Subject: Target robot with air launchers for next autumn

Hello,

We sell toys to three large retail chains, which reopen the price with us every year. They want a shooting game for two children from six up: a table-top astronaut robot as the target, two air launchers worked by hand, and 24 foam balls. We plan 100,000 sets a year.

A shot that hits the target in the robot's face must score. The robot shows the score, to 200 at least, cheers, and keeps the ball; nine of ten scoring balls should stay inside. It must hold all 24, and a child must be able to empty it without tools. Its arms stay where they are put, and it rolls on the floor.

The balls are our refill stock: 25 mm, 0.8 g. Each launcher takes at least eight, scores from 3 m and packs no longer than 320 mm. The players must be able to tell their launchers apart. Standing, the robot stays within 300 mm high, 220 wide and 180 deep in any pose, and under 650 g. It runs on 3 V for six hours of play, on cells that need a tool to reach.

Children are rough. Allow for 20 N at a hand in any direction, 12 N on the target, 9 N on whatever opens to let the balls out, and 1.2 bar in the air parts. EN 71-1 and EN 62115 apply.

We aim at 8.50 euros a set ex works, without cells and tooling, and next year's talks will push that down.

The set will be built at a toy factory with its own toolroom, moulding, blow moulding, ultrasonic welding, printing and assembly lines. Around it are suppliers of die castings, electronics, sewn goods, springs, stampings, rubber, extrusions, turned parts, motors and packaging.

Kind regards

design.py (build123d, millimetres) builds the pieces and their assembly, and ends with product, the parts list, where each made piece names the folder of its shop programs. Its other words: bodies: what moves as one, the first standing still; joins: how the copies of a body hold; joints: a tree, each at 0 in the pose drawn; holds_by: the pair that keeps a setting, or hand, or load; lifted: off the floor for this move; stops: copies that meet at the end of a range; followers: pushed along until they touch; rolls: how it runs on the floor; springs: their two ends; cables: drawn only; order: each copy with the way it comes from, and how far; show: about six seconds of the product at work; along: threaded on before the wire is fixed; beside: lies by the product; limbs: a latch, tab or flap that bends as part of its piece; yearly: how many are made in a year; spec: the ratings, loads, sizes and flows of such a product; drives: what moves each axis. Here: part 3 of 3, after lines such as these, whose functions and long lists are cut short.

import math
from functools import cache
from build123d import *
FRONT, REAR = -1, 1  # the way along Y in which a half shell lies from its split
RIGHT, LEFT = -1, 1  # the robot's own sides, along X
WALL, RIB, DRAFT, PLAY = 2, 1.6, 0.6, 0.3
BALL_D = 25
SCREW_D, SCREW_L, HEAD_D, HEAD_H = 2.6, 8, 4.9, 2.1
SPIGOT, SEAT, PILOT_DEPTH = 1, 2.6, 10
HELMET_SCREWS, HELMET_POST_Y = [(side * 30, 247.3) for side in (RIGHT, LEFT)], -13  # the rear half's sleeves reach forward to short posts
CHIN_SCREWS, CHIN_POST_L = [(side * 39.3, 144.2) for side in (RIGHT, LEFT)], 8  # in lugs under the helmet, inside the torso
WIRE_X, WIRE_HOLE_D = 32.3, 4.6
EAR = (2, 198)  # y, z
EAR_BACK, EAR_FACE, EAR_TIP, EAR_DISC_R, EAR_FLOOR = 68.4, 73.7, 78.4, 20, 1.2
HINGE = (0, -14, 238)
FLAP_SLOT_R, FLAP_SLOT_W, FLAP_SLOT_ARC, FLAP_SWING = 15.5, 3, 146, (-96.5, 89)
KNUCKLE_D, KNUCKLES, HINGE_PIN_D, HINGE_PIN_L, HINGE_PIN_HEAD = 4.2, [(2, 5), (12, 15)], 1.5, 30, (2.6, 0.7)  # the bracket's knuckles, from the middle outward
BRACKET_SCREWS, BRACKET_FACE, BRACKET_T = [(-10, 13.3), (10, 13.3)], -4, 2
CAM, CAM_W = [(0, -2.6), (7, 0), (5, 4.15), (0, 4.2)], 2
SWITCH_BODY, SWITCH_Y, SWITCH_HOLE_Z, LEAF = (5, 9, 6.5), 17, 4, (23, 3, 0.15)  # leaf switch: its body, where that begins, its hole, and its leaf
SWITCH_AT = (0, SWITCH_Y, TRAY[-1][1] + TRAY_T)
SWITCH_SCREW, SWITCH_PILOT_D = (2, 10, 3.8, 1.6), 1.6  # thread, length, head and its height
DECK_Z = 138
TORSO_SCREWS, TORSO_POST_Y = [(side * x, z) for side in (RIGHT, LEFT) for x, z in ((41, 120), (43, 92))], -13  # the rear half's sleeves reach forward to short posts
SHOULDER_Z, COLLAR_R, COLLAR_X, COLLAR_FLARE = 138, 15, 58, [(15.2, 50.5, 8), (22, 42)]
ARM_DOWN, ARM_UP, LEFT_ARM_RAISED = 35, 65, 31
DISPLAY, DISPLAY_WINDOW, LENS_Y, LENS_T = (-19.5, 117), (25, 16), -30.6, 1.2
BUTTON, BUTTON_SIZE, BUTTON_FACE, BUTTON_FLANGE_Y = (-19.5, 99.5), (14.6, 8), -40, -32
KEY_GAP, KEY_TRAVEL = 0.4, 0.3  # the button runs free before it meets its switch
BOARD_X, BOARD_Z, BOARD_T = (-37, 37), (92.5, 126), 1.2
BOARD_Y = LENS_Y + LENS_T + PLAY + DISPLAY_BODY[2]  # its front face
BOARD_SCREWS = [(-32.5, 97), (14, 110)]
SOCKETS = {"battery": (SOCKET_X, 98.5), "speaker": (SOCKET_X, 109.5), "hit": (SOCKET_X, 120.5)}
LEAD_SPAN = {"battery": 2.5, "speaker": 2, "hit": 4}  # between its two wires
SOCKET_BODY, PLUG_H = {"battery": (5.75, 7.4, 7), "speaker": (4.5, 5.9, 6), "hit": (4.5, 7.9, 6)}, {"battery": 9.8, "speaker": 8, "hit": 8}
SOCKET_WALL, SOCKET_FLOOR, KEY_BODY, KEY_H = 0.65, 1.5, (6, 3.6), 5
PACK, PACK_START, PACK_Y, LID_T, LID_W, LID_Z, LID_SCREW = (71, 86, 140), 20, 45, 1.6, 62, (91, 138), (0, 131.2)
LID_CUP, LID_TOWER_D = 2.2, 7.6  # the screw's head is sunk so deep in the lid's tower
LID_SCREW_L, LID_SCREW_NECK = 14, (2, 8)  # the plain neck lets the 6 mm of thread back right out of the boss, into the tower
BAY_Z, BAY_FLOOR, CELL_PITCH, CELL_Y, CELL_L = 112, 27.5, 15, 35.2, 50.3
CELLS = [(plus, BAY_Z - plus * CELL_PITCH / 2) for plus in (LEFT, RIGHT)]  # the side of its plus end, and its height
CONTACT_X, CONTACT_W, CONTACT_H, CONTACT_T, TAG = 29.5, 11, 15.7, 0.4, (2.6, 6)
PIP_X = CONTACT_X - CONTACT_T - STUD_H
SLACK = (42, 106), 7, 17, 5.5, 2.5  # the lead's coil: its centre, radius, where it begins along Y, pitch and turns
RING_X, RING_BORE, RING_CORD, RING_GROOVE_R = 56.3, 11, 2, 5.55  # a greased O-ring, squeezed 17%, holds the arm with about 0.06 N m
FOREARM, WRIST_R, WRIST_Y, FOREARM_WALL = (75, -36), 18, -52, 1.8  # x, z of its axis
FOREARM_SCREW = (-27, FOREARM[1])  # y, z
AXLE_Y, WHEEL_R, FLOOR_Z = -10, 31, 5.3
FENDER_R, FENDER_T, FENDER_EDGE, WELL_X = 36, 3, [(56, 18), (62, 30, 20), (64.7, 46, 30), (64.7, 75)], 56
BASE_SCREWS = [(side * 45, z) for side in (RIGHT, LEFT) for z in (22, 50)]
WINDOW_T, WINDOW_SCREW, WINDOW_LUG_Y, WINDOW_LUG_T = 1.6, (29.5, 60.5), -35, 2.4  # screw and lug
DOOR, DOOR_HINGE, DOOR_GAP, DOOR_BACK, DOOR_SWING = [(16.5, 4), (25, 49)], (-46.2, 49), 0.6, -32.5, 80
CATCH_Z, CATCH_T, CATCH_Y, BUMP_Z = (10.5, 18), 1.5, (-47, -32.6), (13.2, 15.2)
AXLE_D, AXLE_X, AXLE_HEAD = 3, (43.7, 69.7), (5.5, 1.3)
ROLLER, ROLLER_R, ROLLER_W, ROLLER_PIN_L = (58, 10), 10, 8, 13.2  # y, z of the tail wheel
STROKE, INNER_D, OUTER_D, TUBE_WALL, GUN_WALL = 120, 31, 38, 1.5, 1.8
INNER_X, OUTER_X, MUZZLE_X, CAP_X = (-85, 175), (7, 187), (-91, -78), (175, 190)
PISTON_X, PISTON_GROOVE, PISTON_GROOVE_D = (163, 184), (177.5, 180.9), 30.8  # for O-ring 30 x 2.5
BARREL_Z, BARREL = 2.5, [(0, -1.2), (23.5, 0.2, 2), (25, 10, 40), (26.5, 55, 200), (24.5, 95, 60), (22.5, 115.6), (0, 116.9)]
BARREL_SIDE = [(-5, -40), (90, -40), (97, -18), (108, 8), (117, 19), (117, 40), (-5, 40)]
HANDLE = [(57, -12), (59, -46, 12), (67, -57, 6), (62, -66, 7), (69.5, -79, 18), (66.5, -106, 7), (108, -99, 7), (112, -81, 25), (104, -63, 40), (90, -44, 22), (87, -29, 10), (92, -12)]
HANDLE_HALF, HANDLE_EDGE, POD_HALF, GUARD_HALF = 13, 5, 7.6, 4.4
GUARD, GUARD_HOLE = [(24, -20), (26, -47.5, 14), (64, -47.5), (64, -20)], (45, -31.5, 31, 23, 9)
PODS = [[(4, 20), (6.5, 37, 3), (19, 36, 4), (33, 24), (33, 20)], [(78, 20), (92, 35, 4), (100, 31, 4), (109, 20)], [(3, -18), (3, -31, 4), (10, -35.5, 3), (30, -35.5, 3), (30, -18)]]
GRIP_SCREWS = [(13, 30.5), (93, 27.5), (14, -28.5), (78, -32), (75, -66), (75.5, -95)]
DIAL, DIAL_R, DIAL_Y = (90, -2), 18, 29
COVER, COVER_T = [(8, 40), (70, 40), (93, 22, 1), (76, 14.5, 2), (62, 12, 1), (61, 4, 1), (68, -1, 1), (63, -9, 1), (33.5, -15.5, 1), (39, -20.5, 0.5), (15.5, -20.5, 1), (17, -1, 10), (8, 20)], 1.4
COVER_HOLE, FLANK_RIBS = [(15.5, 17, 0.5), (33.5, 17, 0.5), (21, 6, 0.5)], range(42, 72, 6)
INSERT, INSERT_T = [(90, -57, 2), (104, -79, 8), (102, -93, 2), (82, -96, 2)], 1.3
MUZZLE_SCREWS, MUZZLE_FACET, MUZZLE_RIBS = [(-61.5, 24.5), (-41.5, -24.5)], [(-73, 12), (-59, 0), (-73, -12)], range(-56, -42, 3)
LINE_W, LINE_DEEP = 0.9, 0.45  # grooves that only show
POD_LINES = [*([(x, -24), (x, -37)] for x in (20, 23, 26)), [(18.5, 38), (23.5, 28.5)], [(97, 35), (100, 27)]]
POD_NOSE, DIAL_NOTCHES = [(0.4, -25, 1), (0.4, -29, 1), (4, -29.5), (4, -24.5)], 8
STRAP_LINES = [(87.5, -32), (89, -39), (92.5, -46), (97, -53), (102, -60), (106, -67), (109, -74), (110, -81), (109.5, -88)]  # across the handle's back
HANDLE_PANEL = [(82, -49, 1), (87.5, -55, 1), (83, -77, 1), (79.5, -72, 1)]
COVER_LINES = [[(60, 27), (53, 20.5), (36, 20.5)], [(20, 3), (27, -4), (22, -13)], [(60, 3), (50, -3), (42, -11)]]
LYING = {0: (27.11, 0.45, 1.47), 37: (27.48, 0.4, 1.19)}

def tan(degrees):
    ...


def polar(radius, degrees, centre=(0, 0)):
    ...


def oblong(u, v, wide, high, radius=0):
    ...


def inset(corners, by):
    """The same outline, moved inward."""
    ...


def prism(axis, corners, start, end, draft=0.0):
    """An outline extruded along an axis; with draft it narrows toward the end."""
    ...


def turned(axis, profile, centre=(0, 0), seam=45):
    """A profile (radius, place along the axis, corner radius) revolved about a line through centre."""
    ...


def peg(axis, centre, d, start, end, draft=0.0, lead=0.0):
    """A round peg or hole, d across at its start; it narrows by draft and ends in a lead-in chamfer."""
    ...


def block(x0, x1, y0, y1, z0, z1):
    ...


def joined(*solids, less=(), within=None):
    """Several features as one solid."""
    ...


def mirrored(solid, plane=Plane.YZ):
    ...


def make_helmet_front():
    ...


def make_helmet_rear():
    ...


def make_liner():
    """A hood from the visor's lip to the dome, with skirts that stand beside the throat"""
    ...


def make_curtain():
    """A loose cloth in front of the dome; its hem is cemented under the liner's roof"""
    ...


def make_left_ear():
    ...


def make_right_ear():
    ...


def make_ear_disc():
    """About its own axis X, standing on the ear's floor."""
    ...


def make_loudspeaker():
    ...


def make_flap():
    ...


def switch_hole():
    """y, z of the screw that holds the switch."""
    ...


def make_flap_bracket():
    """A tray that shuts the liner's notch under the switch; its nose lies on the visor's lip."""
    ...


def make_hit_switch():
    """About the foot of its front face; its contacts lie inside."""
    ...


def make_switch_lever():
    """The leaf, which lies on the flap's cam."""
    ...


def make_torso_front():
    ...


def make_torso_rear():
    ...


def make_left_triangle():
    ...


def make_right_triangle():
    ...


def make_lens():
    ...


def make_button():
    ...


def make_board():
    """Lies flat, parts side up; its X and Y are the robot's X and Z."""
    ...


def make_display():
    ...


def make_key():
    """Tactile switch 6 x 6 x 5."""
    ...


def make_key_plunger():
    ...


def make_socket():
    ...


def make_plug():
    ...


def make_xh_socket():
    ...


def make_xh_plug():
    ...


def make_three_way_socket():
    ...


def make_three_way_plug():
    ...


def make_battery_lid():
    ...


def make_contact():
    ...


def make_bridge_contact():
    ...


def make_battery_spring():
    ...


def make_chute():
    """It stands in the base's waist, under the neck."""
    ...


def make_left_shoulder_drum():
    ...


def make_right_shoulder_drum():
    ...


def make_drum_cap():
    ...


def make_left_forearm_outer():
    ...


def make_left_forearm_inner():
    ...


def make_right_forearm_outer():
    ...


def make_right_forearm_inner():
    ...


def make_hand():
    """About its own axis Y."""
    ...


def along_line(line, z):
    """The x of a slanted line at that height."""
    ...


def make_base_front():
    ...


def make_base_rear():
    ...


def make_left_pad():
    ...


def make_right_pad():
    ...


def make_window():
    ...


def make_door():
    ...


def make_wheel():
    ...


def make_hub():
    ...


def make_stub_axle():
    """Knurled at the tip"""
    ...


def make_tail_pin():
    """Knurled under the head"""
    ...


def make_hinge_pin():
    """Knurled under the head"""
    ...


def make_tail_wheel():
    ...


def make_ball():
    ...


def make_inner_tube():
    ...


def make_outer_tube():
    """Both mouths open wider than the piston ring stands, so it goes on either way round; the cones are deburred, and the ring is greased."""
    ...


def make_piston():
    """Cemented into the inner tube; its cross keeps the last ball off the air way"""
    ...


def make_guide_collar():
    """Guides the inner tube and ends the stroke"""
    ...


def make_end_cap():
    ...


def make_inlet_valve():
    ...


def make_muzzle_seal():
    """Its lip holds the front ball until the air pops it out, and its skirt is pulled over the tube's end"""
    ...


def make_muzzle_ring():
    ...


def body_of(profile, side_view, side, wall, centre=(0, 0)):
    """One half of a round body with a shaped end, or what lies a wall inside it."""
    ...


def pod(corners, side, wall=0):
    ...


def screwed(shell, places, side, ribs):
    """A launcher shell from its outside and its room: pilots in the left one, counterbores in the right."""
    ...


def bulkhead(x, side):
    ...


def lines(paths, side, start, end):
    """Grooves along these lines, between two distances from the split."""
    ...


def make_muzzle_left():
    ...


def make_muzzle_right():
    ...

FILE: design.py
def barrel(side, wall=0):
    return body_of(BARREL, BARREL_SIDE, side, wall, (0, BARREL_Z))


def handle(side, wall=0):
    with BuildPart() as grip:
        add(prism("Y", inset(HANDLE, wall), 0, side * (HANDLE_HALF - wall), 2))
        top = grip.faces().sort_by(Axis.Y)[-1 if side == REAR else 0]
        fillet(top.edges().sort_by(Axis.Z)[:-1], HANDLE_EDGE - wall)
    return grip.part


def grip_body(side, wall=0):
    r, y = DIAL_R - wall, DIAL_Y - wall
    ring = [(0, y - 1.2), (10.5, y - 2.6), (12.5, y - 2.6), (13.5, y), (r - 0.8, y, 1.5)] if not wall else [(0, y - 2.4), (r - 0.8, y - 2.6)]
    dial = turned("Y", [(c[0], side * c[1], *c[2:]) for c in [*ring, (r, 8), (0, 8)]], DIAL)
    return joined(barrel(side, wall), handle(side, wall), dial, *(pod(corners, side, wall * 0.85) for corners in PODS))


def grip_notch():
    """The seat of the barrel, which turns in the grip; the collar's flange is trapped in its groove."""
    seat, tube_r = OUTER_X[0], OUTER_D / 2 + 0.15
    return turned("X", [(0, -5), (INNER_D / 2 + PLAY, -5), (INNER_D / 2 + PLAY, seat - WALL - 0.4), (tube_r + 1.9, seat - WALL - 0.1), (tube_r + 1.9, seat + 0.1), (tube_r, seat + 0.22), (tube_r, 130), (0, 130)], seam=90)


def grip_half(side):
    guard = joined(prism("Y", GUARD, 0, side * GUARD_HALF, 4), less=[prism("Y", oblong(*GUARD_HOLE), -side, side * 6, -4)])
    flank = joined(*(prism("Y", [(x, -19), (x + 1, -19), (x - 3, -12), (x - 4, -12)], side * 14, side * 30) for x in FLANK_RIBS), less=[barrel(side, 0.5)])
    dimples = [peg("Y", polar(6, angle, DIAL), 3.4, side * (DIAL_Y + 1), side * (DIAL_Y - 2.7), 5) for angle in (30, 150, 270)]
    strap = joined(*lines([[(x - 4.5, z - 1), (x + 4, z + 1)] for x, z in STRAP_LINES], side, 0, HANDLE_HALF + 1), prism("Y", HANDLE_PANEL, side * 9, side * 20), less=[handle(side, LINE_DEEP)])
    notches = lines([[polar(r, k * 360 / DIAL_NOTCHES, DIAL) for r in (13, DIAL_R + 1)] for k in range(DIAL_NOTCHES)], side, DIAL_Y - 0.6, DIAL_Y + 1)
    cuts = [grip_notch(), flank, strap, prism("Y", inset(INSERT, 1.1), side * 9, side * (HANDLE_HALF + 1)), *dimples, *notches, *lines(POD_LINES, side, POD_HALF - LINE_DEEP, POD_HALF + 0.1)]
    return screwed((joined(grip_body(side), guard, prism("Y", POD_NOSE, 0, side * 2.5, 4)), grip_body(side, GUN_WALL), cuts), GRIP_SCREWS, side, [bulkhead(OUTER_X[0] + way, side) for way in (-2.9, 0.8)])


def make_grip_left():
    return grip_half(FRONT)


def make_grip_right():
    return grip_half(REAR)


def cover_notches():
    return [prism("Y", inset(corners, -0.2), 1, -POD_HALF - 0.2, 3.5) for corners in PODS[:2]]


def make_cover_left():
    with BuildPart() as cover:
        add(joined(prism("Y", COVER, 0, -31), within=barrel(FRONT, -COVER_T), less=[barrel(FRONT, -0.04)]))
        add([prism("Y", COVER_HOLE, -10, -32), block(0, 50, -12.2, 0, -30, -10), *cover_notches()], mode=Mode.SUBTRACT)
        add(joined(*lines(COVER_LINES, FRONT, 10, 30), less=[barrel(FRONT, LINE_DEEP - COVER_T)]), mode=Mode.SUBTRACT)
    return cover.part


def make_cover_right():
    return mirrored(make_cover_left(), Plane.XZ)


def insert_funnel(wall, past=0):
    return prism("Y", inset(INSERT, 1.2 + wall - past * tan(9)), -HANDLE_HALF - past, past, 9)

def make_insert_left():
    with BuildPart() as insert:
        add(prism("Y", INSERT, -HANDLE_HALF, -HANDLE_HALF - INSERT_T, 15))
        add(insert_funnel(0))
        add(insert_funnel(INSERT_T, 2), mode=Mode.SUBTRACT)
    return insert.part


def make_insert_right():
    return mirrored(make_insert_left(), Plane.XZ)


# ---------------------------------------------------------------- standard parts
def tapping_screw(d, length, head_d, head_h, neck=()):
    """A pan head with a cross recess; neck: the diameter and length of a plain shank under it."""
    shank = [(d / 2, -neck[1] - 0.3), (neck[0] / 2, -neck[1]), (neck[0] / 2, 0)] if neck else [(d / 2, 0)]
    with BuildPart() as screw:
        add(turned("Z", [(0, -length), (d / 10, -length), (d / 2, 0.8 * d - length), *shank, (head_d / 2, 0), (head_d / 2, 0.6 * head_h), (head_d / 3, head_h), (0, head_h)]))
        add([prism("Z", oblong(0, 0, *size), head_h, 0.4 * head_h) for size in ((d, d / 4), (d / 4, d))], mode=Mode.SUBTRACT)
    return screw.part


def make_screw():
    return tapping_screw(SCREW_D, SCREW_L, HEAD_D, HEAD_H)


def make_switch_screw():
    return tapping_screw(*SWITCH_SCREW)


def make_lid_screw():
    """Backed out of the boss, its thread lies loose in the tower, under a hole that it can't pass; so it stays in the lid."""
    return tapping_screw(SCREW_D, LID_SCREW_L, HEAD_D, HEAD_H, LID_SCREW_NECK)


def make_cell():
    with BuildPart() as cell:
        Cylinder(7.15, CELL_L - 1.2, align=(Align.CENTER, Align.CENTER, Align.MIN))
        chamfer(cell.edges().filter_by(GeomType.CIRCLE), 0.4)
        Cylinder(2.55, CELL_L, align=(Align.CENTER, Align.CENTER, Align.MIN))
    return cell.part


def o_ring(bore, cord):
    with BuildPart() as ring:
        Torus((bore + cord) / 2, cord / 2)
    return ring.part


def make_friction_ring():
    return o_ring(RING_BORE, RING_CORD)


def make_piston_ring():
    return o_ring(30, 2.5)


# ---------------------------------------------------------------- where everything stands
def facing(at, way, x_dir=None):
    """A place whose Z points that way."""
    return Location(Plane(at, x_dir=x_dir, z_dir=way))


def point(place, at=(0, 0, 0)):
    return [round(v, 2) for v in (place * Location(at)).position]


def way_of(place, way):
    return [round(v, 5) for v in (place * Location(way)).position - place.position]


HOME, TURNED = Location(), Location((0, 0, 0), (0, 0, 180))
SIDES = {RIGHT: TURNED, LEFT: HOME}  # for pieces that serve both sides
ARMS = {RIGHT: Location((0, 0, SHOULDER_Z)), LEFT: Location((0, 0, SHOULDER_Z), (-LEFT_ARM_RAISED, 0, 0))}
AXLE = Location((0, AXLE_Y, WHEEL_R))
FLAP, HIT = Location(HINGE), Location(HINGE) * Location(SWITCH_AT)
BOARD_BACK = BOARD_Y + BOARD_T
LEADS = {lead: facing((x, BOARD_BACK, z), (0, 1, 0), (1, 0, 0)) for lead, (x, z) in SOCKETS.items()}

LAUNCHERS = [(colour, Location((*at, LYING[out][0]), (LYING[out][1] - 90, 0, -LYING[out][2])), out) for colour, at, out in (("Blue", (215, 112), 0), ("Orange", (260, 258), 37))]
GUNS = [place for _, place, _ in LAUNCHERS]
SLIDES = [place * Location((-out, 0, 0)) for _, place, out in LAUNCHERS]
BIN_BALLS = {"orange": [(0, -38.7, 21.1), (-12.5, -22.3, 45.6), (12.5, -22.3, 45.6), (0, 2.3, 20.8), (15.6, 21.8, 20.6)], "blue": [(-14.3, -18.2, 21), (14.3, -18.2, 21)]}
TABLE_BALLS = {"orange": [(123, 44), (246, 33), (242, 5), (235, -36), (133, -45), (100, -83), (125, -99)],
               "blue": [(158, 50), (194, 61), (168, 25), (150, 4), (111, -29), (186, -2), (212, 14), (220, -12), (204, -35), (168, -74)]}

SCREWS = {  # each group: the middles of the faces under the heads
    "helmet": [facing((x, y + SEAT, z), (0, 1, 0)) for places, y in ((HELMET_SCREWS, HELMET_POST_Y), (CHIN_SCREWS, 0)) for x, z in places],
    "bracket": [FLAP * facing((x, BRACKET_FACE + BRACKET_T, z), (0, 1, 0)) for x, z in BRACKET_SCREWS],
    "torso": [facing((x, TORSO_POST_Y + SEAT, z), (0, 1, 0)) for x, z in TORSO_SCREWS],
    "board": [facing((x, BOARD_BACK, z), (0, 1, 0)) for x, z in BOARD_SCREWS],
    "base": [facing((x, AXLE_Y + SEAT, z), (0, 1, 0)) for x, z in BASE_SCREWS],
    "window": [facing((side * WINDOW_SCREW[0], WINDOW_LUG_Y + WINDOW_LUG_T, WINDOW_SCREW[1]), (0, 1, 0)) for side in SIDES],
    **{f"arm {side}": [ARMS[side] * facing((side * (FOREARM[0] - SEAT), *FOREARM_SCREW), (-side, 0, 0))] for side in SIDES},
    **{f"grip {n}": [place * facing((x, SEAT, z), (0, 1, 0)) for x, z in GRIP_SCREWS] for n, place in enumerate(GUNS, 1)},
    **{f"muzzle {n}": [place * facing((x, SEAT, z), (0, 1, 0)) for x, z in MUZZLE_SCREWS] for n, place in enumerate(SLIDES, 1)},
}

if __name__ == "__main__":
    cap, hand, wheel, hub, axle, disc = make_drum_cap(), make_hand(), make_wheel(), make_hub(), make_stub_axle(), make_ear_disc()
    screw, ball, cell, spring, contact_plate, friction_ring = make_screw(), make_ball(), make_cell(), make_battery_spring(), make_contact(), make_friction_ring()
    grip_left, grip_right, cover_left, cover_right, insert_left, insert_right = make_grip_left(), make_grip_right(), make_cover_left(), make_cover_right(), make_insert_left(), make_insert_right()
    outer_tube, collar, end_cap, valve, inner_tube, piston, piston_ring = make_outer_tube(), make_guide_collar(), make_end_cap(), make_inlet_valve(), make_inner_tube(), make_piston(), make_piston_ring()
    muzzle_left, muzzle_right, muzzle_ring, seal = make_muzzle_left(), make_muzzle_right(), make_muzzle_ring(), make_muzzle_seal()
    assembly = Compound(children=[
        Location() * make_base_front(),  # Base front-1
        Location() * make_base_rear(),  # Base rear-1
        Location() * make_window(),  # Belly window-1
        Location() * make_door(),  # Belly door-1
        Location() * make_right_pad(),  # Right pad-1
        Location() * make_left_pad(),  # Left pad-1
        *[AXLE * turn * wheel for turn in SIDES.values()],  # Wheel
        *[AXLE * turn * hub for turn in SIDES.values()],  # Hub
        *[AXLE * facing((side * AXLE_X[0], 0, 0), (side, 0, 0)) * axle for side in SIDES],  # Stub axle
        Location((0, *ROLLER)) * make_tail_wheel(),  # Tail wheel-1
        facing((ROLLER_PIN_L / 2, *ROLLER), (-1, 0, 0)) * make_tail_pin(),  # Tail pin-1
        Location() * make_chute(),  # Chute-1
        Location() * make_torso_front(),  # Torso front-1
        Location() * make_torso_rear(),  # Torso rear-1
        Location() * make_right_triangle(),  # Right chest plate-1
        Location() * make_left_triangle(),  # Left chest plate-1
        Location() * make_lens(),  # Lens-1
        Location() * make_button(),  # Button-1
        facing((0, BOARD_BACK, 0), (0, -1, 0), (1, 0, 0)) * make_board(),  # Board-1
        facing((DISPLAY[0], BOARD_Y, DISPLAY[1]), (0, -1, 0), (1, 0, 0)) * make_display(),  # Display-1
        facing((BUTTON[0], BOARD_Y, BUTTON[1]), (0, -1, 0), (1, 0, 0)) * make_key(),  # Tactile switch-1
        facing((BUTTON[0], BOARD_Y, BUTTON[1]), (0, -1, 0), (1, 0, 0)) * make_key_plunger(),  # Tactile switch plunger-1
        LEADS["battery"] * make_xh_socket(),  # XH socket-1
        LEADS["battery"] * make_xh_plug(),  # XH plug-1
        LEADS["speaker"] * make_socket(),  # Socket-1
        LEADS["speaker"] * make_plug(),  # Plug-1
        LEADS["hit"] * make_three_way_socket(),  # Three-way socket-1
        LEADS["hit"] * make_three_way_plug(),  # Three-way plug-1
        *[facing((CONTACT_X, BAY_FLOOR, z), (-1, 0, 0), (0, 1, 0)) * contact_plate for _, z in CELLS],  # Battery contact
        facing((-CONTACT_X, BAY_FLOOR, BAY_Z), (1, 0, 0), (0, 1, 0)) * make_bridge_contact(),  # Bridge contact-1
        *[facing((plus * (CONTACT_T - CONTACT_X), CELL_Y, z), (plus, 0, 0)) * spring for plus, z in CELLS],  # Battery spring
        *[facing((plus * (PIP_X - CELL_L), CELL_Y, z), (plus, 0, 0)) * cell for plus, z in CELLS],  # Cell
        Location() * make_battery_lid(),  # Battery lid-1
        facing((LID_SCREW[0], PACK_Y - LID_CUP, LID_SCREW[1]), (0, 1, 0)) * make_lid_screw(),  # Lid screw-1
        Location() * make_helmet_front(),  # Helmet front-1
        Location() * make_helmet_rear(),  # Helmet rear-1
        Location() * make_liner(),  # Helmet liner-1
        Location() * make_curtain(),  # Curtain-1
        Location() * make_right_ear(),  # Right ear-1
        Location() * make_left_ear(),  # Left ear-1
        *[Location((side * (EAR_BACK + EAR_FLOOR), *EAR), (0, 90 - 90 * side, 0)) * disc for side in SIDES],  # Ear disc
        Location((EAR_BACK + EAR_FLOOR, *EAR)) * make_loudspeaker(),  # Loudspeaker-1
        FLAP * make_flap(),  # Target flap-1
        FLAP * make_flap_bracket(),  # Flap bracket-1
        FLAP * facing((HINGE_PIN_L / 2, 0, 0), (-1, 0, 0)) * make_hinge_pin(),  # Hinge pin-1
        HIT * make_hit_switch(),  # Hit switch-1
        HIT * make_switch_lever(),  # Hit switch lever-1
        FLAP * facing((SWITCH_BODY[0] / 2, *switch_hole()), (1, 0, 0)) * make_switch_screw(),  # Switch screw-1
        ARMS[RIGHT] * make_right_shoulder_drum(),  # Right shoulder drum-1
        ARMS[LEFT] * make_left_shoulder_drum(),  # Left shoulder drum-1
        *[ARMS[side] * turn * cap for side, turn in SIDES.items()],  # Drum cap
        *[ARMS[side] * facing((side * RING_X, 0, 0), (1, 0, 0)) * friction_ring for side in SIDES],  # Friction ring
        ARMS[RIGHT] * make_right_forearm_inner(),  # Right forearm inner-1
        ARMS[RIGHT] * make_right_forearm_outer(),  # Right forearm outer-1
        ARMS[LEFT] * make_left_forearm_inner(),  # Left forearm inner-1
        ARMS[LEFT] * make_left_forearm_outer(),  # Left forearm outer-1
        *[ARMS[side] * Location((side * FOREARM[0], 0, FOREARM[1])) * hand for side in SIDES],  # Hand
        *[place * grip_left for place in GUNS],  # Grip left
        *[place * grip_right for place in GUNS],  # Grip right
        *[place * outer_tube for place in GUNS],  # Outer tube
        *[place * collar for place in GUNS],  # Guide collar
        *[place * valve for place in GUNS],  # Inlet valve
        *[place * inner_tube for place in SLIDES],  # Inner tube
        *[place * piston for place in SLIDES],  # Piston
        *[place * facing((sum(PISTON_GROOVE) / 2, 0, 0), (1, 0, 0)) * piston_ring for place in SLIDES],  # Piston ring
        *[place * seal for place in SLIDES],  # Muzzle seal
        GUNS[0] * cover_left,  # Blue cover left-1
        GUNS[0] * cover_right,  # Blue cover right-1
        GUNS[0] * insert_left,  # Blue insert left-1
        GUNS[0] * insert_right,  # Blue insert right-1
        GUNS[0] * end_cap,  # Blue end cap-1
        SLIDES[0] * muzzle_left,  # Blue muzzle left-1
        SLIDES[0] * muzzle_right,  # Blue muzzle right-1
        SLIDES[0] * muzzle_ring,  # Blue muzzle ring-1
        GUNS[1] * cover_left,  # Orange cover left-1
        GUNS[1] * cover_right,  # Orange cover right-1
        GUNS[1] * insert_left,  # Orange insert left-1
        GUNS[1] * insert_right,  # Orange insert right-1
        GUNS[1] * end_cap,  # Orange end cap-1
        SLIDES[1] * muzzle_left,  # Orange muzzle left-1
        SLIDES[1] * muzzle_right,  # Orange muzzle right-1
        SLIDES[1] * muzzle_ring,  # Orange muzzle ring-1
        *[place * screw for group in SCREWS.values() for place in group],  # Screw
        *[Location(at) * ball for at in BIN_BALLS["orange"]],  # Orange ball in the bin
        *[Location(at) * ball for at in BIN_BALLS["blue"]],  # Blue ball in the bin
        *[Location((*at, BALL_D / 2)) * ball for at in TABLE_BALLS["orange"]],  # Orange ball
        *[Location((*at, BALL_D / 2)) * ball for at in TABLE_BALLS["blue"]],  # Blue ball
    ])


# ---------------------------------------------------------------- the product
BLACK, BLUE, ORANGE = "#141416 plastic", "#1479e0 plastic", "#ffa50a plastic"
SMOKED, PIN = "#3a3028 clear", ("zinc steel", "cold-heading steel C10C")
UP, DOWN, AHEAD, BEHIND = [0, 0, 1], [0, 0, -1], [0, -1, 0], [0, 1, 0]
NAMES = {RIGHT: "Right", LEFT: "Left"}
NUMBER = {RIGHT: 1, LEFT: 2}


def made(folder, finish, material="ABS", **words):
    return {"folder": folder, "material": material, "finish": finish, **words}


def bought(name, finish, material, grams, **words):
    return {"bought": name, "finish": finish, "material": material, "grams": grams, **words}


def screws(group):
    groups = list(SCREWS)
    before = sum(len(SCREWS[name]) for name in groups[:groups.index(group)])
    return [f"Screw-{before + k + 1}" for k in range(len(SCREWS[group]))]


def copies(name, count):
    return [f"{name}-{k + 1}" for k in range(count)]


def put(what, way=None, travel=30):
    return {"put": what if isinstance(what, list) else [what], **({"from": way, "travel": travel} if way else {})}


def hinge(name, at, axis=(1, 0, 0), on="frame", **words):
    return {"name": name, "type": "hinge", "on": on, "moves": name, "at": list(at), "axis": list(axis), **words}


def wire(colour, first, spots, last):
    """A 28 AWG wire that leaves its first point and reaches its last in the given directions."""
    ways = [first, *(list((Vector(b) - Vector(a)).normalized()) for a, b in zip(spots, spots[2:])), last]
    return {"d": 1, "finish": colour + " plastic", "through": [["frame", [round(v, 2) for v in at], [round(v, 3) for v in way]] for at, way in zip(spots, ways)]}


def to_plug(name, way):
    (x, z), y, aside = SOCKETS[name], BOARD_BACK + PLUG_H[name], way * LEAD_SPAN[name] / 2
    return [(x + 1.5, y + 5, z + aside + 0.5), (x, y, z + aside)]


def down_the_helmet(y):
    """From the left ear, between liner and shell, through the helmet's floor and the deck."""
    return [(x, y, z) for x, z in ((57.5, 177), (51, 164.5), (43.5, 157.2), (36, 152.3), (WIRE_X + 0.3, 148), (WIRE_X, 143), (WIRE_X, DECK_Z - 3))]


def slack(way):
    """The battery lead's spare length, coiled beside the chute; with it the back lies 120 mm off while it is plugged in."""
    (x, z), radius, y, pitch, turns = SLACK
    return [(u, y - k * pitch / 8 - way * 0.6, v) for k in range(round(8 * turns) + 1) for u, v in [polar(radius, 90 - 45 * k, (x, z))]]


def cables():
    out = []
    for way, colour in ((-1, "black"), (1, "red")):
        tag = point(HIT, (0, SWITCH_BODY[1] / 2 + way * 2, SWITCH_BODY[2] + 1.8))
        y = way * 0.55
        roof = [(x, y, z) for x, z in ((20, 244), (28, 241), (38, 237.5), (47, 230.5), (56, 219), (62, 203), (61.5, 188))]
        out.append(wire("black", [1, 0, 0], [tag, (10, 5 + way * 1.5, 249.5), *roof, *down_the_helmet(y), (WIRE_X - 0.5, y - 2, 126 + way), *to_plug("hit", way)], AHEAD))
        tag, y = (EAR_BACK + EAR_FLOOR - 0.5, EAR[0] + way * 2, EAR[1] - 7.4), way * 1.65
        out.append(wire("dark grey", [-1, 0, 0], [tag, (63.5, y, 189.5), *down_the_helmet(y), (WIRE_X + 2, y, 128), (WIRE_X + 2, y, 116 + way), *to_plug("speaker", way)], AHEAD))
        tag = (CONTACT_X - CONTACT_T / 2, BAY_FLOOR + 1.5 - TAG[1], CELLS[way < 0][1])
        out.append(wire(colour, [1, 0, 0], [tag, *slack(way), *to_plug("battery", -way)], AHEAD))
    return out


def arm_copies(side):
    n, name = NUMBER[side], NAMES[side]
    return [f"{name} shoulder drum-1", f"Drum cap-{n}", f"Friction ring-{n}", f"{name} forearm inner-1", f"{name} forearm outer-1", f"Hand-{n}", *screws(f"arm {side}")]


def arm_steps(side):
    drum, cap, ring, inner, outer, hand, screw = arm_copies(side)
    inward = [-side, 0, 0]
    return {"group": f"arm {side}", "steps": [put(drum), put(cap, [side, 0, 0], 10), put(ring, inward, 20), put(outer, [side, 0, 0], 25), put(hand, inward, 30), put(inner, inward, 45), put(screw, inward, 40)]}


def wheel_steps(side):
    """The axle is pressed in on the bench, down to the floor of the wheel's bore; the base then shuts round it."""
    n = NUMBER[side]
    return {"group": f"wheel {side}", "steps": [put(f"Wheel-{n}"), put(f"Stub axle-{n}", [-side, 0, 0], 20), put(f"Hub-{n}", [side, 0, 0], 15)]}


def launcher_copies(n):
    """The copies of one launcher: its grip, the barrel that turns in it, and the slide."""
    colour = LAUNCHERS[n - 1][0]
    return ([f"Grip left-{n}", f"Grip right-{n}", *(f"{colour} {piece}-1" for piece in ("cover left", "cover right", "insert left", "insert right")), *screws(f"grip {n}")],
            [f"Outer tube-{n}", f"Guide collar-{n}", f"{colour} end cap-1", f"Inlet valve-{n}"],
            [f"Inner tube-{n}", f"Piston-{n}", f"Piston ring-{n}", f"Muzzle seal-{n}", *(f"{colour} muzzle {piece}-1" for piece in ("left", "right", "ring")), *screws(f"muzzle {n}")])


def launcher_joins(n):
    (left, right, cover_left, cover_right, insert_left, insert_right, *_), (outer, collar, cap, valve), (inner, piston, piston_seal, seal, muzzle_left, muzzle_right, ring, *_) = launcher_copies(n)
    cemented = [(cover_left, left), (cover_right, right), (insert_left, left), (insert_right, right), (collar, outer), (cap, outer), (piston, inner), (muzzle_left, inner), (muzzle_right, inner), (ring, muzzle_left), (ring, muzzle_right)]
    pressed = [(piston_seal, piston), (seal, inner), (seal, ring)]  # the O-ring is stretched into its groove and the seal over the tube; the ring's sleeve squeezes its bead
    return [*([a, b, "glue"] for a, b in cemented), *([a, b, "press"] for a, b in pressed), [valve, cap, "snap"]]


def launcher_steps(n):
    (left, right, cover_left, cover_right, insert_left, insert_right, *grip_screws), (outer, collar, cap, valve), (inner, piston, o_ring_, seal, muzzle_left, muzzle_right, ring, *muzzle_screws) = launcher_copies(n)
    fore, aft, port, starboard = (way_of(GUNS[n - 1], way) for way in ((-1, 0, 0), (1, 0, 0), (0, -1, 0), (0, 1, 0)))
    return {"group": f"launcher {n}", "steps": [
        put(inner), put(piston, aft, 20), put(o_ring_, aft, 15), put(collar, fore, 200), put(outer, aft, 190),
        {"group": f"cap {n}", "steps": [put(cap), put(valve, fore, 20)]}, put(f"@cap {n}", aft, 20),
        put(left, port, 40), put(right, starboard, 40), put(grip_screws, starboard, 35), put([cover_left, insert_left], port, 35), put([cover_right, insert_right], starboard, 35),
        put(seal, fore, 10), put(muzzle_left, port, 30), put(muzzle_right, starboard, 30), put(muzzle_screws, starboard, 30), put(ring, fore, 20)]}


def catch_limb(side):
    z = sum(BUMP_Z) / 2
    x = along_line(DOOR, z)
    box = [[min(side * 14, side * 21), CATCH_Y[0], CATCH_Z[0] - 0.5], [max(side * 14, side * 21), CATCH_Y[1] + 0.5, CATCH_Z[1] + 0.5]]
    return {"name": f"{NAMES[side].lower()} catch", "of": "Belly door-1", "box": box, "at": [round(side * (x - 0.3 - CATCH_T / 2), 2), CATCH_Y[0], z], "axis": [0, 0, side], "range": [0, 5]}


BALLS_IN = [*copies("Orange ball in the bin", len(BIN_BALLS["orange"])), *copies("Blue ball in the bin", len(BIN_BALLS["blue"]))]
BALLS_OUT = [*copies("Orange ball", len(TABLE_BALLS["orange"])), *copies("Blue ball", len(TABLE_BALLS["blue"]))]
SOCKET_COPIES, PLUG_COPIES = ["XH socket-1", "Socket-1", "Three-way socket-1"], ["XH plug-1", "Plug-1", "Three-way plug-1"]
HIT_SWITCH, TACTILE_SWITCH = "leaf switch 16 V 0.1 A, 0.06 N", "tactile switch 6 x 6 x 5, 12 V 50 mA"

product = {
    "name": "Shooting-target robot with two air launchers",
    "yearly": 100000,
    "pieces": {
        "Base front": made("base_front", BLACK), "Base rear": made("base_rear", BLACK),
        "Belly window": made("window", SMOKED), "Belly door": made("door", BLACK),  # the window is of clear ABS (MABS)
        "Right pad": made("right_pad", BLUE), "Left pad": made("left_pad", BLUE),
        "Wheel": made("wheel", BLACK), "Hub": made("hub", BLUE), "Stub axle": made("stub_axle", *PIN),
        "Tail wheel": made("tail_wheel", BLACK, "PP"), "Tail pin": made("tail_pin", *PIN),
        "Chute": made("chute", BLACK),
        "Torso front": made("torso_front", BLUE), "Torso rear": made("torso_rear", BLUE),
        "Right chest plate": made("right_triangle", BLACK), "Left chest plate": made("left_triangle", BLACK),
        "Lens": made("lens", SMOKED, "PC"), "Button": made("button", BLACK),
        "Board": made("board", "green", "FR4"),
        "Display": bought("LED display, three digits, 0.36 inch, red, common cathode, 2 V 5 mA", "#701414 plastic", "PC", 3),
        "Tactile switch": bought(TACTILE_SWITCH, "black plastic", "PA6", 0.2), "Tactile switch plunger": bought(TACTILE_SWITCH, "black plastic", "PA6", 0.03),
        "Socket": bought("JST PH socket, two ways, 2 A", "white plastic", "PA6", 0.15), "Plug": bought("JST PH plug, two ways, 2 A", "white plastic", "PA6", 0.15),
        "XH socket": bought("JST XH socket, two ways, 3 A", "white plastic", "PA6", 0.25), "XH plug": bought("JST XH plug, two ways, 3 A", "white plastic", "PA6", 0.25),
        "Three-way socket": bought("JST PH socket, three ways, 2 A", "white plastic", "PA6", 0.2), "Three-way plug": bought("JST PH plug, three ways, 2 A", "white plastic", "PA6", 0.2),
        "Battery contact": made("contact", "nickel", "steel DC01"), "Bridge contact": made("bridge_contact", "nickel", "steel DC01"), "Battery spring": made("battery_spring", "nickel", "spring steel"),
        "Cell": {"bought": "CELL AA"}, "Battery lid": made("battery_lid", BLUE),  # the cells are sold apart
        "Helmet front": made("helmet_front", BLACK), "Helmet rear": made("helmet_rear", BLACK), "Helmet liner": made("liner", BLACK),
        "Curtain": bought("nylon cloth curtain, 60 x 77 mm, hemmed", BLACK, "PA6", 1),
        "Right ear": made("right_ear", BLUE), "Left ear": made("left_ear", BLUE), "Ear disc": made("ear_disc", BLACK),
        "Loudspeaker": bought("loudspeaker 27 mm, 8 ohm, 0.5 W", "black plastic", "ABS", 4),
        "Target flap": made("flap", BLUE, "PP"), "Flap bracket": made("flap_bracket", BLUE), "Hinge pin": made("hinge_pin", *PIN),
        "Hit switch": bought(HIT_SWITCH, "black plastic", "PA6", 0.6), "Hit switch lever": bought(HIT_SWITCH, "brass", "phosphor bronze", 0.1),
        "Right shoulder drum": made("right_shoulder_drum", BLACK), "Left shoulder drum": made("left_shoulder_drum", BLACK),
        "Drum cap": made("drum_cap", BLACK), "Friction ring": {"bought": f"ORING {RING_BORE}x{RING_CORD}"},
        **{f"{name} forearm {half}": made(f"{name.lower()}_forearm_{half}", BLACK) for name in NAMES.values() for half in ("inner", "outer")},
        "Hand": made("hand", BLUE),
        "Grip left": made("grip_left", BLACK), "Grip right": made("grip_right", BLACK),
        "Outer tube": made("outer_tube", SMOKED, "PVC"), "Inner tube": made("inner_tube", SMOKED, "PVC"),
        "Guide collar": made("guide_collar", BLACK), "Piston": made("piston", BLACK), "Piston ring": {"bought": "ORING 30x2.5"},  # NBR of 50 Shore, greased, squeezed 15%
        "Inlet valve": bought("umbrella check valve 14 mm", "black rubber", "silicone", 0.2), "Muzzle seal": made("muzzle_seal", "black rubber", "rubber NR"),  # 45 Shore
        **{f"{colour} {piece}": made(piece.replace(" ", "_"), finish) for colour, finish in (("Blue", BLUE), ("Orange", ORANGE))
           for piece in ("cover left", "cover right", "insert left", "insert right", "end cap", "muzzle left", "muzzle right", "muzzle ring")},
        "Screw": {"bought": f"TAPPING {SCREW_D}x{SCREW_L}"}, "Switch screw": {"bought": f"TAPPING {SWITCH_SCREW[0]}x{SWITCH_SCREW[1]}"},
        "Lid screw": bought(f"captive pan-head tapping screw {SCREW_D} x {LID_SCREW_L}", *PIN, 0.6, threads=[{"male": True, "d": SCREW_D, "pitch": -1.17, "from": [0, 0, -LID_SCREW_NECK[1]], "to": [0, 0, -LID_SCREW_L]}]),
        **{f"{colour} ball{where}": bought("EVA foam ball 25 mm", finish, "foam", 0.8, prop=bool(where)) for colour, finish in (("Orange", "#ff7420 plastic"), ("Blue", "#2f66dc plastic")) for where in (" in the bin", "")},
    },
    "bodies": {
        "frame": ["Base front-1"],
        "flap": ["Target flap-1"], "switch lever": ["Hit switch lever-1"], "button": ["Button-1"], "plunger": ["Tactile switch plunger-1"], "door": ["Belly door-1"], "tail wheel": ["Tail wheel-1"],
        **{f"{name.lower()} arm": arm_copies(side) for side, name in NAMES.items()},
        **{f"{name.lower()} wheel": [f"{piece}-{NUMBER[side]}" for piece in ("Wheel", "Hub", "Stub axle")] for side, name in NAMES.items()},
        **{f"{part} {n}": launcher_copies(n)[k] for n in (1, 2) for k, part in ((1, "barrel"), (2, "pump"))},
    },
    "joins": [
        ["Right pad-1", "Base front-1", "glue"], ["Left pad-1", "Base front-1", "glue"], ["Tail pin-1", "Base rear-1", "press"],
        ["Right chest plate-1", "Torso front-1", "glue"], ["Left chest plate-1", "Torso front-1", "glue"],
        ["Display-1", "Board-1", "solder"], ["Tactile switch-1", "Board-1", "solder"],
        *([socket, "Board-1", "solder"] for socket in SOCKET_COPIES), *([plug, socket, "press"] for plug, socket in zip(PLUG_COPIES, SOCKET_COPIES)),
        ["Battery spring-1", "Bridge contact-1", "solder"], ["Battery spring-2", "Battery contact-2", "solder"],
        ["Hinge pin-1", "Flap bracket-1", "press"], ["Loudspeaker-1", "Left ear-1", "glue"], ["Curtain-1", "Helmet liner-1", "glue"],
        *(join for side, n in NUMBER.items() for join in (
            [f"Wheel-{n}", f"Stub axle-{n}", "press"], [f"Hub-{n}", f"Wheel-{n}", "glue"], [f"Drum cap-{n}", f"{NAMES[side]} shoulder drum-1", "glue"],
            [f"{NAMES[side]} ear-1", "Helmet front-1", "glue"], [f"Ear disc-{n}", f"{NAMES[side]} ear-1", "glue"])),
        *launcher_joins(1), *launcher_joins(2),
    ],
    "joints": [
        hinge("flap", HINGE, range=list(FLAP_SWING), holds_by="load"),
        hinge("switch lever", point(FLAP, (0, SWITCH_Y, CAM[-1][1])), (-1, 0, 0), range=[0, 13]),
        {"name": "button", "type": "slide", "on": "frame", "moves": "button", "at": [BUTTON[0], BUTTON_FLANGE_Y, BUTTON[1]], "axis": BEHIND, "range": [0, KEY_GAP + KEY_TRAVEL], "holds_by": "hand"},
        {"name": "plunger", "type": "slide", "on": "frame", "moves": "plunger", "at": [BUTTON[0], BOARD_Y - KEY_H, BUTTON[1]], "axis": BEHIND, "range": [0, KEY_TRAVEL]},
        hinge("door", (0, *DOOR_HINGE), (-1, 0, 0), range=[0, DOOR_SWING], holds_by="hand", lifted=True),  # the robot is lifted and the bin's floor swings away with the door; its catches keep it shut
        hinge("right arm", (-COLLAR_X, 0, SHOULDER_Z), (-1, 0, 0), range=[-ARM_DOWN, ARM_UP], holds_by=["Friction ring-1", "Torso front-1"]),
        hinge("left arm", (COLLAR_X, 0, SHOULDER_Z), (-1, 0, 0), range=[-ARM_DOWN - LEFT_ARM_RAISED, ARM_UP - LEFT_ARM_RAISED], holds_by=["Friction ring-2", "Torso front-1"]),
        *(hinge(f"{name.lower()} wheel", (side * WELL_X, AXLE_Y, WHEEL_R)) for side, name in NAMES.items()), hinge("tail wheel", (0, *ROLLER)),
        *(joint for n, (_, place, out) in enumerate(LAUNCHERS, 1) for joint in (
            hinge(f"barrel {n}", point(place, (OUTER_X[0], 0, 0)), way_of(place, (1, 0, 0)), lifted=True),
            {"name": f"pump {n}", "type": "slide", "on": f"barrel {n}", "moves": f"pump {n}", "at": point(place, (OUTER_X[0], 0, 0)), "axis": way_of(place, (-1, 0, 0)), "range": [-out, STROKE - out], "lifted": True, "holds_by": [f"Piston ring-{n}", f"Outer tube-{n}"]})),
    ],
    "stops": [
        *({"joint": "flap", "at": angle, "between": ["Target flap-1", stop]} for angle, stop in zip(FLAP_SWING, ("Helmet front-1", "Helmet liner-1"))),
        {"joint": "button", "at": 0, "between": ["Button-1", "Torso front-1"]}, {"joint": "plunger", "at": KEY_TRAVEL, "between": ["Tactile switch plunger-1", "Tactile switch-1"]},
        {"joint": "door", "at": 0, "between": ["Belly door-1", "Base rear-1"]}, {"joint": "door", "at": DOOR_SWING, "between": ["Belly door-1", "Base front-1"]},
        *({"joint": f"{name.lower()} arm", "at": angle - (side == LEFT) * LEFT_ARM_RAISED, "between": [f"{name} shoulder drum-1", half]} for side, name in NAMES.items() for angle, half in ((-ARM_DOWN, "Torso rear-1"), (ARM_UP, "Torso front-1"))),
        *({"joint": f"pump {n}", "at": at - out, "between": [f"Piston-{n}", stop]} for n, (colour, _, out) in enumerate(LAUNCHERS, 1) for at, stop in ((0, f"{colour} end cap-1"), (STROKE, f"Guide collar-{n}"))),
    ],
    "springs": [{"copy": f"Battery spring-{n}", "from": ["frame", [plus * (CONTACT_T - CONTACT_X), CELL_Y, z]], "to": ["frame", [round(plus * (PIP_X - CELL_L), 2), CELL_Y, z]]} for n, (plus, z) in enumerate(CELLS, 1)],
    "drives": [],  # every axis is moved by hand or by a ball
    "limbs": [catch_limb(side) for side in SIDES],

    "followers": [{"joint": "switch lever", "between": ["Hit switch lever-1", "Target flap-1"], "toward": -1}, {"joint": "plunger", "between": ["Tactile switch plunger-1", "Button-1"], "toward": -1},
                  *({"joint": f"{name.lower()} catch", "between": [f"{name.lower()} catch", "Base front-1"], "toward": -1} for name in NAMES.values())],
    "rolls": {"along": AHEAD, "wheels": [["right wheel", "Wheel-1"], ["left wheel", "Wheel-2"], ["tail wheel", "Tail wheel-1"]]},
    # One rail: 3 V from two AA cells, 0.25 A at most, by the red and black pair to J1, a resettable fuse and a guard against reversed cells. No motors, so no stop circuit; the controller sleeps.
    # Loudspeaker: driven by Q1 through J2 and the grey pair. Hit switch: an input of U1 through J3 and the black pair. Button and display are on the board; each segment has 330 ohms.
    # Hot melt fixes the wires in each of the helmet's guides and at their solder tags
    "cables": cables(),
    "order": [
        {"group": "base", "steps": [
            put("Base front-1"), put("Belly door-1", BEHIND, 55), put("Belly window-1", BEHIND, 55), put(screws("window"), BEHIND, 40), put(["Right pad-1", "Left pad-1"], AHEAD, 25),
            *(step for side in SIDES for step in (wheel_steps(side), put(f"@wheel {side}", BEHIND, 70))),
            *(put(ball, BEHIND, 60) for ball in sorted(BALLS_IN, key=lambda name: BIN_BALLS[name.split()[0].lower()][int(name[-1]) - 1][1])),
            put("Base rear-1", BEHIND, 60), put(screws("base"), BEHIND, 70), put("Tail wheel-1", DOWN, 20), put("Tail pin-1", [1, 0, 0], 20),
            put("Chute-1", UP, 15)]},
        put("@base"),
        {"group": "chest", "steps": [
            put("Torso front-1"), put(["Right chest plate-1", "Left chest plate-1"], AHEAD, 20), put(["Lens-1", "Button-1"], BEHIND, 50),
            {"group": "board", "steps": [put("Board-1"), put("Display-1", AHEAD, 10), put(["Tactile switch-1", "Tactile switch plunger-1"], AHEAD, 10), put(SOCKET_COPIES, BEHIND, 10)]},
            put("@board", BEHIND, 40), put(screws("board"), BEHIND, 40)]},
        put("@chest", AHEAD, 60),
        {"group": "head", "steps": [
            put("Helmet front-1"),
            {"group": "target", "steps": [put("Flap bracket-1"), put("Target flap-1", DOWN, 15), put("Hinge pin-1", [1, 0, 0], 35), put(["Hit switch-1", "Hit switch lever-1"], UP, 15), put("Switch screw-1", [1, 0, 0], 25)]},
            put("@target", BEHIND, 30), put(screws("bracket"), BEHIND, 30),
            *(put(f"{name} ear-1", [side, 0, 0], 15) for side, name in NAMES.items()), put("Loudspeaker-1", [1, 0, 0], 15), *(put(f"Ear disc-{n}", [side, 0, 0], 15) for side, n in NUMBER.items()),
            {"group": "liner", "steps": [put("Helmet liner-1"), put("Curtain-1", DOWN, 100)]},
            put("@liner", BEHIND, 100), put("Helmet rear-1", BEHIND, 70), put(screws("helmet"), BEHIND, 60)]},  # the ears hold to the front half only, so the helmet opens again
        put("@head", BEHIND, 80),
        *(step for side in SIDES for step in (arm_steps(side), {"put": [f"@arm {side}"], "path": [[0, 16, 0], [side * 45, 0, 0]]})),
        {"group": "back", "steps": [
            put("Torso rear-1"), put("Battery contact-1", BEHIND, 30),
            {"group": "minus contact", "steps": [put("Battery contact-2"), put("Battery spring-2", [-1, 0, 0], 10)]}, put("@minus contact", BEHIND, 30),
            {"group": "bridge", "steps": [put("Bridge contact-1"), put("Battery spring-1", [1, 0, 0], 10)]}, put("@bridge", BEHIND, 30)]},  # the battery lead is soldered to the tags now
        put(PLUG_COPIES, BEHIND, 30),  # with the back lying beside the chest, on its slack lead
        put("@back", BEHIND, 60), put(screws("torso"), BEHIND, 60), put(copies("Cell", 2), BEHIND, 25),
        {"put": ["Battery lid-1"], "path": [[0, 0, 2.2], [0, 20, 0]]}, put("Lid screw-1", BEHIND, 15),
        *(step for n in (1, 2) for step in (launcher_steps(n), put(f"@launcher {n}", UP, 70))), put(BALLS_OUT, UP, 30),
    ],
    "show": [{"move": {"button": KEY_GAP + KEY_TRAVEL}, "seconds": 0.3}, {"move": {"button": 0, "pump 1": STROKE, "right arm": 55, "left arm": -55}, "seconds": 1.2},
             {"move": {"pump 1": 0}, "seconds": 0.4}, {"move": {"flap": 85}, "seconds": 0.3}, {"move": {"flap": -30}, "seconds": 0.3}, {"move": {"flap": 0}, "seconds": 0.2}, {"light": True, "seconds": 0.6},
             {"move": {"roll": 80, "right arm": 0, "left arm": 0, "pump 2": STROKE / 2}, "seconds": 1.3}, {"move": {"door": DOOR_SWING, "pump 2": 0}, "seconds": 0.9}, {"move": {"door": 0}, "seconds": 0.7}],
    "beside": [*BALLS_OUT, *(name for n in (1, 2) for part in launcher_copies(n) for name in part)],
    "spec": {
        "grams": 555,
        "size": [None, None, 260], "volts": 3,
        # A child's hand on a toy of half a kilogram; a shot at point-blank range strikes the flap on its stop with about 12 N
        "loads": [{"joint": "flap", "newtons": 12}, {"joint": "door", "newtons": 9}, *({"joint": f"{name.lower()} arm", "newtons": 20} for name in NAMES.values()), {"in": "Outer tube-1", "bar": 1.2}],
    },
}
